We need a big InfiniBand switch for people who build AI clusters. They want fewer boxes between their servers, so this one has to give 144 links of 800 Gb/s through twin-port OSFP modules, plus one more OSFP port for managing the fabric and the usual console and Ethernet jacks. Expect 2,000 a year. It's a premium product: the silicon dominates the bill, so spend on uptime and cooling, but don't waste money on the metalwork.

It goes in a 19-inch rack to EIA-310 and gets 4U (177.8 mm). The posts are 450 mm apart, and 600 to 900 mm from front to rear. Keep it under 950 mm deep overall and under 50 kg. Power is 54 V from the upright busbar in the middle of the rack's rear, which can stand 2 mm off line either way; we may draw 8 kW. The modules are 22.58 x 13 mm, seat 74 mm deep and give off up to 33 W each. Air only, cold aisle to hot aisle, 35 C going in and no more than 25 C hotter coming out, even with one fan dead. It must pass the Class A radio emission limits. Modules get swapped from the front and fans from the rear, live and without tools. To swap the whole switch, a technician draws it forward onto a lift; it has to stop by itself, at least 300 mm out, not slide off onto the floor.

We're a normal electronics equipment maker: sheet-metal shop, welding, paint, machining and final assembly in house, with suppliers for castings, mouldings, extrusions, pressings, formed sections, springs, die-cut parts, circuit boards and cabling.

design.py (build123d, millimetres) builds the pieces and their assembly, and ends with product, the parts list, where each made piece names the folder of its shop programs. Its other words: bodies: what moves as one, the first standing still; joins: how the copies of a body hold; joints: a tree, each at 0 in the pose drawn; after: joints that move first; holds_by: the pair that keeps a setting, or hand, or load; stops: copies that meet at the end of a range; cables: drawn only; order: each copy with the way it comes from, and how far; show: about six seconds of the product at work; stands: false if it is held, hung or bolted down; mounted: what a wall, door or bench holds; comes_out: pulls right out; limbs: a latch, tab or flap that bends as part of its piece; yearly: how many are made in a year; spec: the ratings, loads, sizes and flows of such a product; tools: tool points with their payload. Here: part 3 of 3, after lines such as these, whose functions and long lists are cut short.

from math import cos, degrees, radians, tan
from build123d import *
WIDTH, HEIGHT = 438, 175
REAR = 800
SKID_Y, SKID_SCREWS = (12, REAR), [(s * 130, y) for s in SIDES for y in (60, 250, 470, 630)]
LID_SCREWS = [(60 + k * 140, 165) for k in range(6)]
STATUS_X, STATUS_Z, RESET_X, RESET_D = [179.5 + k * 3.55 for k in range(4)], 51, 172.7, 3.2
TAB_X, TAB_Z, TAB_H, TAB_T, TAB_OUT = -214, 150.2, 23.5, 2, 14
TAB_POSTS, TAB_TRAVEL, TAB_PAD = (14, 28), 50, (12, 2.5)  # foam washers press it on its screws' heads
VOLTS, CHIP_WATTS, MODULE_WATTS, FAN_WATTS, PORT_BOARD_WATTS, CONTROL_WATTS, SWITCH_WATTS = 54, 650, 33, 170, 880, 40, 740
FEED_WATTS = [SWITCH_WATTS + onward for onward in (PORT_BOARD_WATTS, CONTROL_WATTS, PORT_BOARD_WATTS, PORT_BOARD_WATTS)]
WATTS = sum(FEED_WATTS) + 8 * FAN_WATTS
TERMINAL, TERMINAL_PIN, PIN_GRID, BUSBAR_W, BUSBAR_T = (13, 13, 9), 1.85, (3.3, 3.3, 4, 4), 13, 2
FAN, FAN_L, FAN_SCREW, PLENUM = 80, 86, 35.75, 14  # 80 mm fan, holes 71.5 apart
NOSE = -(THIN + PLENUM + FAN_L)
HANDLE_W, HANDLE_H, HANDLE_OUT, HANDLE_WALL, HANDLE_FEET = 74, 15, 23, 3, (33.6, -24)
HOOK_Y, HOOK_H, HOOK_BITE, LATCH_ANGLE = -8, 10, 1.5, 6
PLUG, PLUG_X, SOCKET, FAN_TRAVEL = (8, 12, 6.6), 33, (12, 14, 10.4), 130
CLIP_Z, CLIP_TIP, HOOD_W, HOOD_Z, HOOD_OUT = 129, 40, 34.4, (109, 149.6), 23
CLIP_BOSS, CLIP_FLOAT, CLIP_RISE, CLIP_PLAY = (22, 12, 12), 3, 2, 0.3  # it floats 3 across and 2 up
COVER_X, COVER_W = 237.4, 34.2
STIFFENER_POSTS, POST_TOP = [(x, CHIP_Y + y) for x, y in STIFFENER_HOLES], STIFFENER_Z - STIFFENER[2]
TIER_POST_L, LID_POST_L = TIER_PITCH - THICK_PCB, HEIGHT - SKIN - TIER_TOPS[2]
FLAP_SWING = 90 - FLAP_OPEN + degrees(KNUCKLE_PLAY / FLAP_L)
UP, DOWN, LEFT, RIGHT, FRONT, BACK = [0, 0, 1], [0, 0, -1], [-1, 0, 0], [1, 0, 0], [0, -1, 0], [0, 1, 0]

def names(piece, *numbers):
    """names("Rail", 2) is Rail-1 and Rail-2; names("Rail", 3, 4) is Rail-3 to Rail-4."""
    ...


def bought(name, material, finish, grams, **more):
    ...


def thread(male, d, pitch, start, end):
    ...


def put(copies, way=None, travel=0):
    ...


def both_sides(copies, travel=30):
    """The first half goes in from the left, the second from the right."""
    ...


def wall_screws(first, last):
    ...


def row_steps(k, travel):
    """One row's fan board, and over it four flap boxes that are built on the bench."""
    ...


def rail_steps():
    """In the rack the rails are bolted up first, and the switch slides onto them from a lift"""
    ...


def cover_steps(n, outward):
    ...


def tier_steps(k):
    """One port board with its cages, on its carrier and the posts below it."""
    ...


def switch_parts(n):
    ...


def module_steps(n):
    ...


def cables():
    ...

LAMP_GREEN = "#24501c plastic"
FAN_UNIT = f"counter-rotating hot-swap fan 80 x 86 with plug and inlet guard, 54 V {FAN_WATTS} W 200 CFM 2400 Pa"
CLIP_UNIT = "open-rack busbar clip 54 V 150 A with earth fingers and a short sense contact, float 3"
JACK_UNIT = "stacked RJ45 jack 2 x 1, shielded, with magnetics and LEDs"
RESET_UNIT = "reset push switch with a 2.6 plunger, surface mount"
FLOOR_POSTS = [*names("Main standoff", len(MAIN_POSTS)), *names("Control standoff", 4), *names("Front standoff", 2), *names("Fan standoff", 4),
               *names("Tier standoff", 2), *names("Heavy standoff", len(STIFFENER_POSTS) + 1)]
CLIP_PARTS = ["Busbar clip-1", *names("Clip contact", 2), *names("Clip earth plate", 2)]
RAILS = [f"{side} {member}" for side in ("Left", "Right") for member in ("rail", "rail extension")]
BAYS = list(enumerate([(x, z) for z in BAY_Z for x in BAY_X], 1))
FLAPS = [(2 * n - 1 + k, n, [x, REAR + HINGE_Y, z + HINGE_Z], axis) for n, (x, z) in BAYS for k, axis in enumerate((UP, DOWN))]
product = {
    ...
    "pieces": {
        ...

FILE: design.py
        "Control module": bought("COM Express mini module, four cores, with drive and heat spreader, 12 V 25 W", "aluminium", "aluminium", 110),  # one block with its spacers
        "Console jack": bought("RJ45 jack over USB type A socket, shielded", "PBT", "#3a3a3a plastic", 12),
        "Ethernet jack": bought(JACK_UNIT, "PBT", "#2a2a2a plastic", 14),
        "Jack lamp": bought(JACK_UNIT, "PC", "#4c8a1e plastic", 0.02),
        "Reset switch": bought(RESET_UNIT, "PA6", "black plastic", 0.25),
        "Reset button": bought(RESET_UNIT, "acetal", "#dcd3ab plastic", 0.05),
        "Status light pipe": bought("ribbed press-in light pipe 1.5 x 5.5", "PC", LAMP_GREEN, 0.02),
        "Fan lamp": bought("ribbed press-in panel LED 4 x 8, amber, 3.3 V with resistor and two leads", "PC", "#262626 plastic", 0.4),
        "Power terminal": bought("board power terminal M5, 180 A", "brass", "tin", 11, threads=[thread(False, 5, 0.8, [0, 0, TERMINAL[2]], [0, 0, 0])]),
        "Cable lug": bought("tubular cable lug 35 mm2, M5", "copper", "tin", 18),
        "Earth lug": bought("tubular cable lug 6 mm2, M4", "copper", "tin", 3),
        "Busbar clip": bought(CLIP_UNIT, "PBT-GF30 V0", "black plastic", 45),
        "Clip contact": bought(CLIP_UNIT, "copper", "steel", 14),
        "Clip earth plate": bought(CLIP_UNIT, "phosphor bronze", "tin", 1),
        "Fan": bought(FAN_UNIT, "PBT-GF30 V0", "black plastic", 330),
        "Fan rotor": bought(FAN_UNIT, "PBT-GF30 V0", "black plastic", 170),

        "Fan socket": bought("blind-mate fan socket, 6 contacts, right angle, float 0.5", "PA6-GF30 V0", "black plastic", 2),
        "Flap pin": bought("headed hinge pin 1.7 x 67", "stainless steel 304", "stainless steel", 1.5),
        "Rail peg": bought("knurled press-in rail peg for 9.5 square holes", "steel", "blackened steel", 3),
        "Rack washer": bought("rack washer M5, 13 x 1.2", "steel", "zinc steel", 1),
        "Cover stud": bought("self-clinching keyhole stud, neck 3.6 for sheet of 2", "stainless steel 303", "stainless steel", 0.5),
        **{post: bought(f"hexagon standoff M3 x {length:g}, male and female", "brass", "nickel", round(length / 4.5),
                        threads=[thread(True, 3, 0.5, [0, 0, 0], [0, 0, -8]), thread(False, 3, 0.5, [0, 0, length], [0, 0, length - 6])])
           for post, length in (("Tier post", TIER_POST_L), ("Lid post", LID_POST_L))},
        "Shoulder screw": bought("heat sink shoulder screw 5 x 25, M4", "steel", "zinc steel", 5, threads=[thread(True, 4, 0.7, [0, 0, 0], [0, 0, -4])]),
        # self-clinching standoffs: the head and groove that hold them in the sheet are not drawn
        "Main standoff": {"bought": "STANDOFF M3x20"},
        "Control standoff": {"bought": "STANDOFF M2.5x20"},
        "Front standoff": {"bought": "STANDOFF M3x8"},
        "Lamp standoff": {"bought": "STANDOFF M3x6"},
        "Tab post": {"bought": "STANDOFF M3x5"},
        "Strip post": {"bought": "STANDOFF M3x3"},
        "Fan standoff": {"bought": "STANDOFF M3x6"},
        "Tier standoff": {"bought": "STANDOFF M3x24"},
        "Heavy standoff": {"bought": "STANDOFF M4x15"},
        # the machine screws of the chassis have a locking patch
        "Board screw": {"bought": "ISO7045 M3x8"},
        "Sink screw": {"bought": "ISO7045 M3x6"},
        "Short screw": {"bought": "ISO7045 M3x5"},
        "Control screw": {"bought": "ISO7045 M2.5x30"},
        "Earth screw": {"bought": "ISO7045 M3x6", "finish": "blackened steel"},
        **{f"{use} screw": {"bought": "ISO7380 M3x5", "finish": "blackened steel"} for use in ("Wall", "Strip", "Box")},
        **{f"{use} screw": {"bought": "ISO7380 M3x4", "finish": "blackened steel"} for use in ("Lid", "Skid")},
        **{f"{use} screw": {"bought": "ISO7380 M4x6"} for use in ("Ear", "Clamp", "Lug")},
        "Stiffener screw": {"bought": "ISO10642 M4x10"},
        "Fan screw": bought("self-tapping fan screw 5 x 12", "steel", "zinc steel", 2, threads=[thread(True, 5, -1.6, [0, 0, 0], [0, 0, -12])]),
        # the rack's posts, 2 thick, lie between the rails' flanges and the ears and rack washers, and are left out
        "Rack screw": {"bought": "ISO7380 M5x12"},
        "Rail screw": {"bought": "ISO7380 M5x12", "finish": "zinc steel"},
        "Terminal washer": bought("conical washer DIN 6796 M5", "spring steel", "zinc steel", 0.7),
        "Terminal screw": {"bought": "ISO7380 M5x10"},
        "Nut plate screw": {"bought": "ISO10642 M2x5", "finish": "blackened steel"},
        "Handle screw": {"bought": "TAPPING 2.9x9.5"},
        "Rivet": {"bought": "RIVET 3x2", "finish": "blackened steel"},
    },
    "bodies": {
        "chassis": ["Tray-1"], "tab": ["Label tab-1"], "button": ["Reset button-1"], "plate": ["Float plate-1"], "clip": CLIP_PARTS,
        **{f"module {n}": [f"Fan carrier-{n}", f"Fan handle-{n}", f"Fan-{n}", f"Fan lamp-{n}",
                           *names("Fan screw", 2 * n - 1, 2 * n), *names("Handle screw", 2 * n - 1, 2 * n)] for n, _ in BAYS},
        **{f"rotor {n}": [f"Fan rotor-{n}"] for n, _ in BAYS},
        **{f"flap {k}": [f"Flap-{k}"] for k, *_ in FLAPS},
    },
    "joins": [
        # spot welds, not seams
        *[[piece, "Tray-1", "weld"] for piece in ["Rear frame-1", *names("Fan bay", 4)]],
        *[["Centre panel-1", bay, "weld"] for bay in ("Fan bay-1", "Fan bay-3")],
        *[["Rear frame-1", piece, "weld"] for piece in ["Centre panel-1", *names("Fan bay", 4)]],
        *[[bay, "Shelf-1", "weld"] for bay in names("Fan bay", 5, 8)],
        *[[bracket, "Faceplate-1", "weld"] for bracket in names("Face bracket", 2)],
        *[[shelf, piece, "weld"] for shelf, rail in zip(names("Rail shelf", 2), ("Left rail-1", "Right rail-1")) for piece in (rail, "Rail tie-1")],
        # clinched, not held by interference
        *[[post, "Tray-1", "press"] for post in FLOOR_POSTS + names("Tab post", 2) + names("Strip post", 8)],
        *[[post, "Shelf-1", "press"] for post in names("Fan standoff", 5, 8)],
        *[[post, "Face bracket-2", "press"] for post in names("Lamp standoff", 2)],
        *[[f"Cover stud-{n}", f"Side cover-{(n + 1) // 2}", "press"] for n in range(1, 5)],
        *[[f"Rail peg-{n}", f"Nut plate-{(n + 1) // 2}", "press"] for n in range(1, 9)],
        *[[f"Cover stud-{n}", f"Ear-{(n + 1) // 2}", "rests"] for n in range(1, 5)],
        *[[pipe, "Faceplate-1", "press"] for pipe in names("Status light pipe", 4)],
        *[[f"Light pipe-{n + 1}", f"Port board-{n // 24 + 1}", "press"] for n in range(72)], ["Fabric light pipe-1", "Port board-1", "press"],
        *[[gasket, "Faceplate-1", "glue"] for gasket in [*names("Port gasket", 9), "Fabric gasket-1"]],
        ["Gasket-1", "Tray-1", "glue"], ["Gasket-2", "Lid-1", "glue"], ["Rear gasket-1", "Lid-1", "glue"],
        *[[gasket, "Shelf-1", "glue"] for gasket in names("Shelf gasket", 2)],
        # thermal adhesive
        *[[sink, module, "glue"] for sink, module in zip(names("Converter heat sink", 13), names("Port converter", 9) + names("Bus converter", 4))],
        *[[f"Core pad-{n}", f"Core heat sink-{n}", "glue"] for n in range(1, 5)],  # by its own tack
        *[[f"OSFP cage-{n + 1}", f"Port board-{n % 72 // 24 + 1}", "press"] for n in range(73)],
        *[[f"OSFP connector-{n + 1}", f"Port board-{n % 72 // 24 + 1}", "solder"] for n in range(73)],
        *[[f"Port converter-{n + 1}", f"Port board-{n // 3 + 1}", "solder"] for n in range(9)],
        *[[part, f"Switch board-{n}", "solder"] for n in range(1, 5) for part in switch_parts(n)],
        *[[terminal, "Power board-1", "solder"] for terminal in names("Power terminal", 9, 18)],
        *[[f"Fin stack-{n}", f"Vapour chamber-{n}", "solder"] for n in range(1, 5)],
        ["Console jack-1", "Front board-1", "solder"], ["Ethernet jack-1", "Front board-1", "solder"], ["Reset switch-1", "Lamp board-1", "solder"],
        *[[f"Fan socket-{n}", f"Fan board-{(n + 3) // 4}", "solder"] for n, _ in BAYS],
        *[[f"Fan lamp-{n}", f"Fan carrier-{n}", "press"] for n, _ in BAYS],
    ],
    "limbs": [{"name": f"latch {n}", "of": f"Fan handle-{n}", "box": [[-45, -15, -8], [-33, HANDLE_OUT - 5, 8]],
               "at": [x + 0.8 - HANDLE_W / 2, REAR + HANDLE_OUT - 5, z], "axis": UP, "range": [0, LATCH_ANGLE]} for n, (x, z) in BAYS],
    "joints": [
        {"name": "label", "type": "slide", "on": "chassis", "moves": "tab", "at": [TAB_X, 0, TAB_Z], "axis": FRONT, "range": [0, TAB_TRAVEL],
         "holds_by": ["Tab pad-1", "Label tab-1"]},
        # the rack's upright busbar, which is left out, pulls the clip into line and keeps its height if the chassis settles
        {"name": "rise", "type": "slide", "on": "chassis", "moves": "plate", "at": [0, REAR, CLIP_Z], "axis": UP, "range": [0, CLIP_RISE], "holds_by": "load"},
        {"name": "float", "type": "slide", "on": "plate", "moves": "clip", "at": [0, REAR, CLIP_Z], "axis": RIGHT, "range": [-CLIP_FLOAT, CLIP_FLOAT], "holds_by": "load"},
        {"name": "reset", "type": "slide", "on": "chassis", "moves": "button", "at": [RESET_X, 0, STATUS_Z], "axis": BACK, "range": [0, 0.25]},
        *[{"name": f"swap {n}", "type": "slide", "on": "chassis", "moves": f"module {n}", "at": [x, REAR, z], "axis": BACK, "range": [0, FAN_TRAVEL],
           "comes_out": True, "after": {f"latch {n}": LATCH_ANGLE}, "holds_by": [f"Fan handle-{n}", f"Fan bay-{n}"]} for n, (x, z) in BAYS],
        *[{"name": f"spin {n}", "type": "hinge", "on": f"module {n}", "moves": f"rotor {n}", "at": [x, REAR + NOSE + FAN_L - 15, z], "axis": BACK} for n, (x, z) in BAYS],
        *[{"name": f"shut {k}", "type": "hinge", "on": "chassis", "moves": f"flap {k}", "at": at, "axis": axis, "range": [0, FLAP_SWING], "holds_by": "load"}
          for k, _, at, axis in FLAPS],
    ],
    "stops": [{"joint": f"shut {k}", "at": end, "between": [f"Flap-{k}", f"Flap box-{n}"]} for k, n, *_ in FLAPS for end in (0, FLAP_SWING)]
             + [{"joint": "rise", "at": 0, "between": ["Float plate-1", "Hood sill-1"]}],
    "cables": cables(),  # each bundle of wires is one round lead, without its plugs and ties
    "order": [
        put(["Tray-1"]), put(["Rear frame-1"], BACK, 30),
        put(names("Fan bay", 4)[::2], UP, 180), put(names("Fan bay", 4)[1::2], UP, 180), put(["Centre panel-1"], UP, 180),
        put(FLOOR_POSTS, DOWN, 20), put(names("Tab post", 2), LEFT, 20), put(names("Strip post", 4), RIGHT, 20), put(names("Strip post", 5, 8), LEFT, 20),
        put(["Skid plate-1"], DOWN, 20), put(names("Skid screw", len(SKID_SCREWS)), DOWN, 15),
        put(["Float plate-1"], BACK, 10), put(CLIP_PARTS, BACK, 30), put(["Clip hood-1"], BACK, 50), put(["Hood sill-1"], BACK, 30),
        put(names("Rivet", 6), BACK, 15), put(names("Earth screw", 2), BACK, 15), put(["Earth lug-1"], UP, 170), put(["Lug screw-1"], UP, 15), *row_steps(1, 180),
        {"group": "upper bays", "steps": [put(["Shelf-1"]), put(names("Fan bay", 5, 8)[::2], UP, 90), put(names("Fan bay", 5, 8)[1::2], UP, 90),
                                          put(names("Fan standoff", 5, 8) + names("Shelf gasket", 2), DOWN, 15)]},
        put(["@upper bays"], UP, 100), *wall_screws(9, 10), *row_steps(2, 100),
        {"group": "power", "steps": [put(["Power board-1"]), put(names("Power terminal", 9, 18), UP, 20)]},
        *[{"group": f"cooler {n}", "steps": [put([f"Vapour chamber-{n}"]), put([f"Fin stack-{n}"], UP, 100)]} for n in range(1, 5)],
        *[{"group": f"switch {n}", "steps": [put([f"Switch board-{n}"]), put(switch_parts(n)[:-1], UP, 30), put(switch_parts(n)[-1:], DOWN, 30),
                                             put([f"Converter heat sink-{n + 9}"], UP, 30)]} for n in range(1, 5)],
        {"group": "stiffener", "steps": [put(["Stiffener-1"]), put(names("Core heat sink", 4), DOWN, 30), put(names("Sink screw", 16), DOWN, 15), put(names("Core pad", 4), UP, 15)]},
        put(["@stiffener"], UP, 180), put(names("Stiffener screw", len(STIFFENER_POSTS)), UP, 20), put(["Insulator-1"], UP, 160),
        put(["@power"], UP, 180), *[put([f"@switch {n}"], UP, 180) for n in range(1, 5)], put(["Control board-1"], UP, 180),
        put(names("Board screw", 9, 30) + names("Short screw", 15, 16), UP, 20),
        *[put([f"@cooler {n}"], UP, 150) for n in range(1, 5)], put(names("Cooler spring", 16), UP, 90), put(names("Shoulder screw", 16), UP, 100),
        put(["Control module-1"], UP, 170), put(["Control heat sink-1"], UP, 170), put(names("Control screw", 4), UP, 40),
        put(names("Busbar", 8) + names("Cable lug", 2), UP, 170), put(names("Terminal washer", 18), UP, 20), put(names("Terminal screw", 18), UP, 20),
        {"group": "jacks", "steps": [put(["Front board-1"]), put(["Console jack-1"], UP, 30), put(["Ethernet jack-1", *names("Jack lamp", 4)], UP, 30)]},
        put(["@jacks"], UP, 180), put(names("Short screw", 2), UP, 15),
        put(names("Tab pad", 2), RIGHT, 20), put(["Label tab-1"], RIGHT, 20), put(names("Short screw", 13, 14), RIGHT, 15),
        *[step for k in range(3) for step in tier_steps(k)],
        put(["Baffle-1"], UP, 170), *wall_screws(7, 8),
        {"group": "lamps", "steps": [put(["Lamp board-1"]), put(["Reset switch-1", "Reset button-1"], FRONT, 15)]},
        {"group": "face", "steps": [
            put(["Faceplate-1"]), put(names("Face bracket", 2), BACK, 30), put(names("Lamp standoff", 2), BACK, 15),
            put(names("Status light pipe", 4), BACK, 20),
            put(names("Port gasket", 9) + ["Fabric gasket-1"], BACK, 20), put(["@lamps"], BACK, 30), put(names("Short screw", 11, 12), BACK, 15)]},
        put(["Gasket-1"], DOWN, 10), put(["@face"], FRONT, 50), *wall_screws(11, 12),
        {"group": "lid", "steps": [put(["Lid-1"]), put(["Gasket-2", "Rear gasket-1"], DOWN, 20)]}, put(["@lid"], UP, 30), *both_sides(names("Lid screw", 2 * len(LID_SCREWS))),
        *both_sides(names("Slide strip", 2)), *both_sides(names("Rail latch", 2)), *both_sides(names("Strip screw", 8)),
        *both_sides(names("Ear", 2)), *both_sides(names("Ear screw", 8)), *rail_steps(),
        put(names("Rack screw", 4), FRONT, 30), *cover_steps(1, LEFT), *cover_steps(2, RIGHT),
        *[step for n, _ in BAYS for step in module_steps(n)],
    ],
    "show": [
        {"light": True, "seconds": 1},
        {"move": {f"spin {n}": 720 for n, _ in BAYS}, "seconds": 1.5, "steady": True},
        {"move": {"label": TAB_TRAVEL, "latch 8": LATCH_ANGLE}, "seconds": 0.7},
        {"move": {"swap 8": FAN_TRAVEL, "shut 15": FLAP_SWING, "shut 16": FLAP_SWING}, "seconds": 1.3},
        {"move": {"swap 8": 0, "label": 0}, "seconds": 1.3},
        {"move": {"latch 8": 0, "shut 15": 0, "shut 16": 0}, "seconds": 0.4},
    ],
    "stands": False,
    "mounted": [f"{rail}-1" for rail in RAILS],
    "spec": {
        "size": [2 * COVER_X + COVER_W, REAR + CLIP_TIP + TAB_OUT, HEIGHT], "volts": VOLTS, "watts": WATTS,
        "mates": [["OSFP cage-13", "OSFP cage"], ["Console jack-1", "RJ45 jack"], ["Right rail-1", "rack 19 rail"], ["Fan-1", "fan 80"]],
        "swap": {"pull": BACK, "grip": "Fan handle-8", "release": "latch 8", "tools": False},
        "air": {"in": FRONT, "watts": WATTS, "rise": 20},
        "amps": {"Busbar-1": round(max(FEED_WATTS) / VOLTS, 1), "Cable lug-1": round(WATTS / VOLTS)},
        "floats": {"Busbar clip-1": CLIP_FLOAT},
    },
}
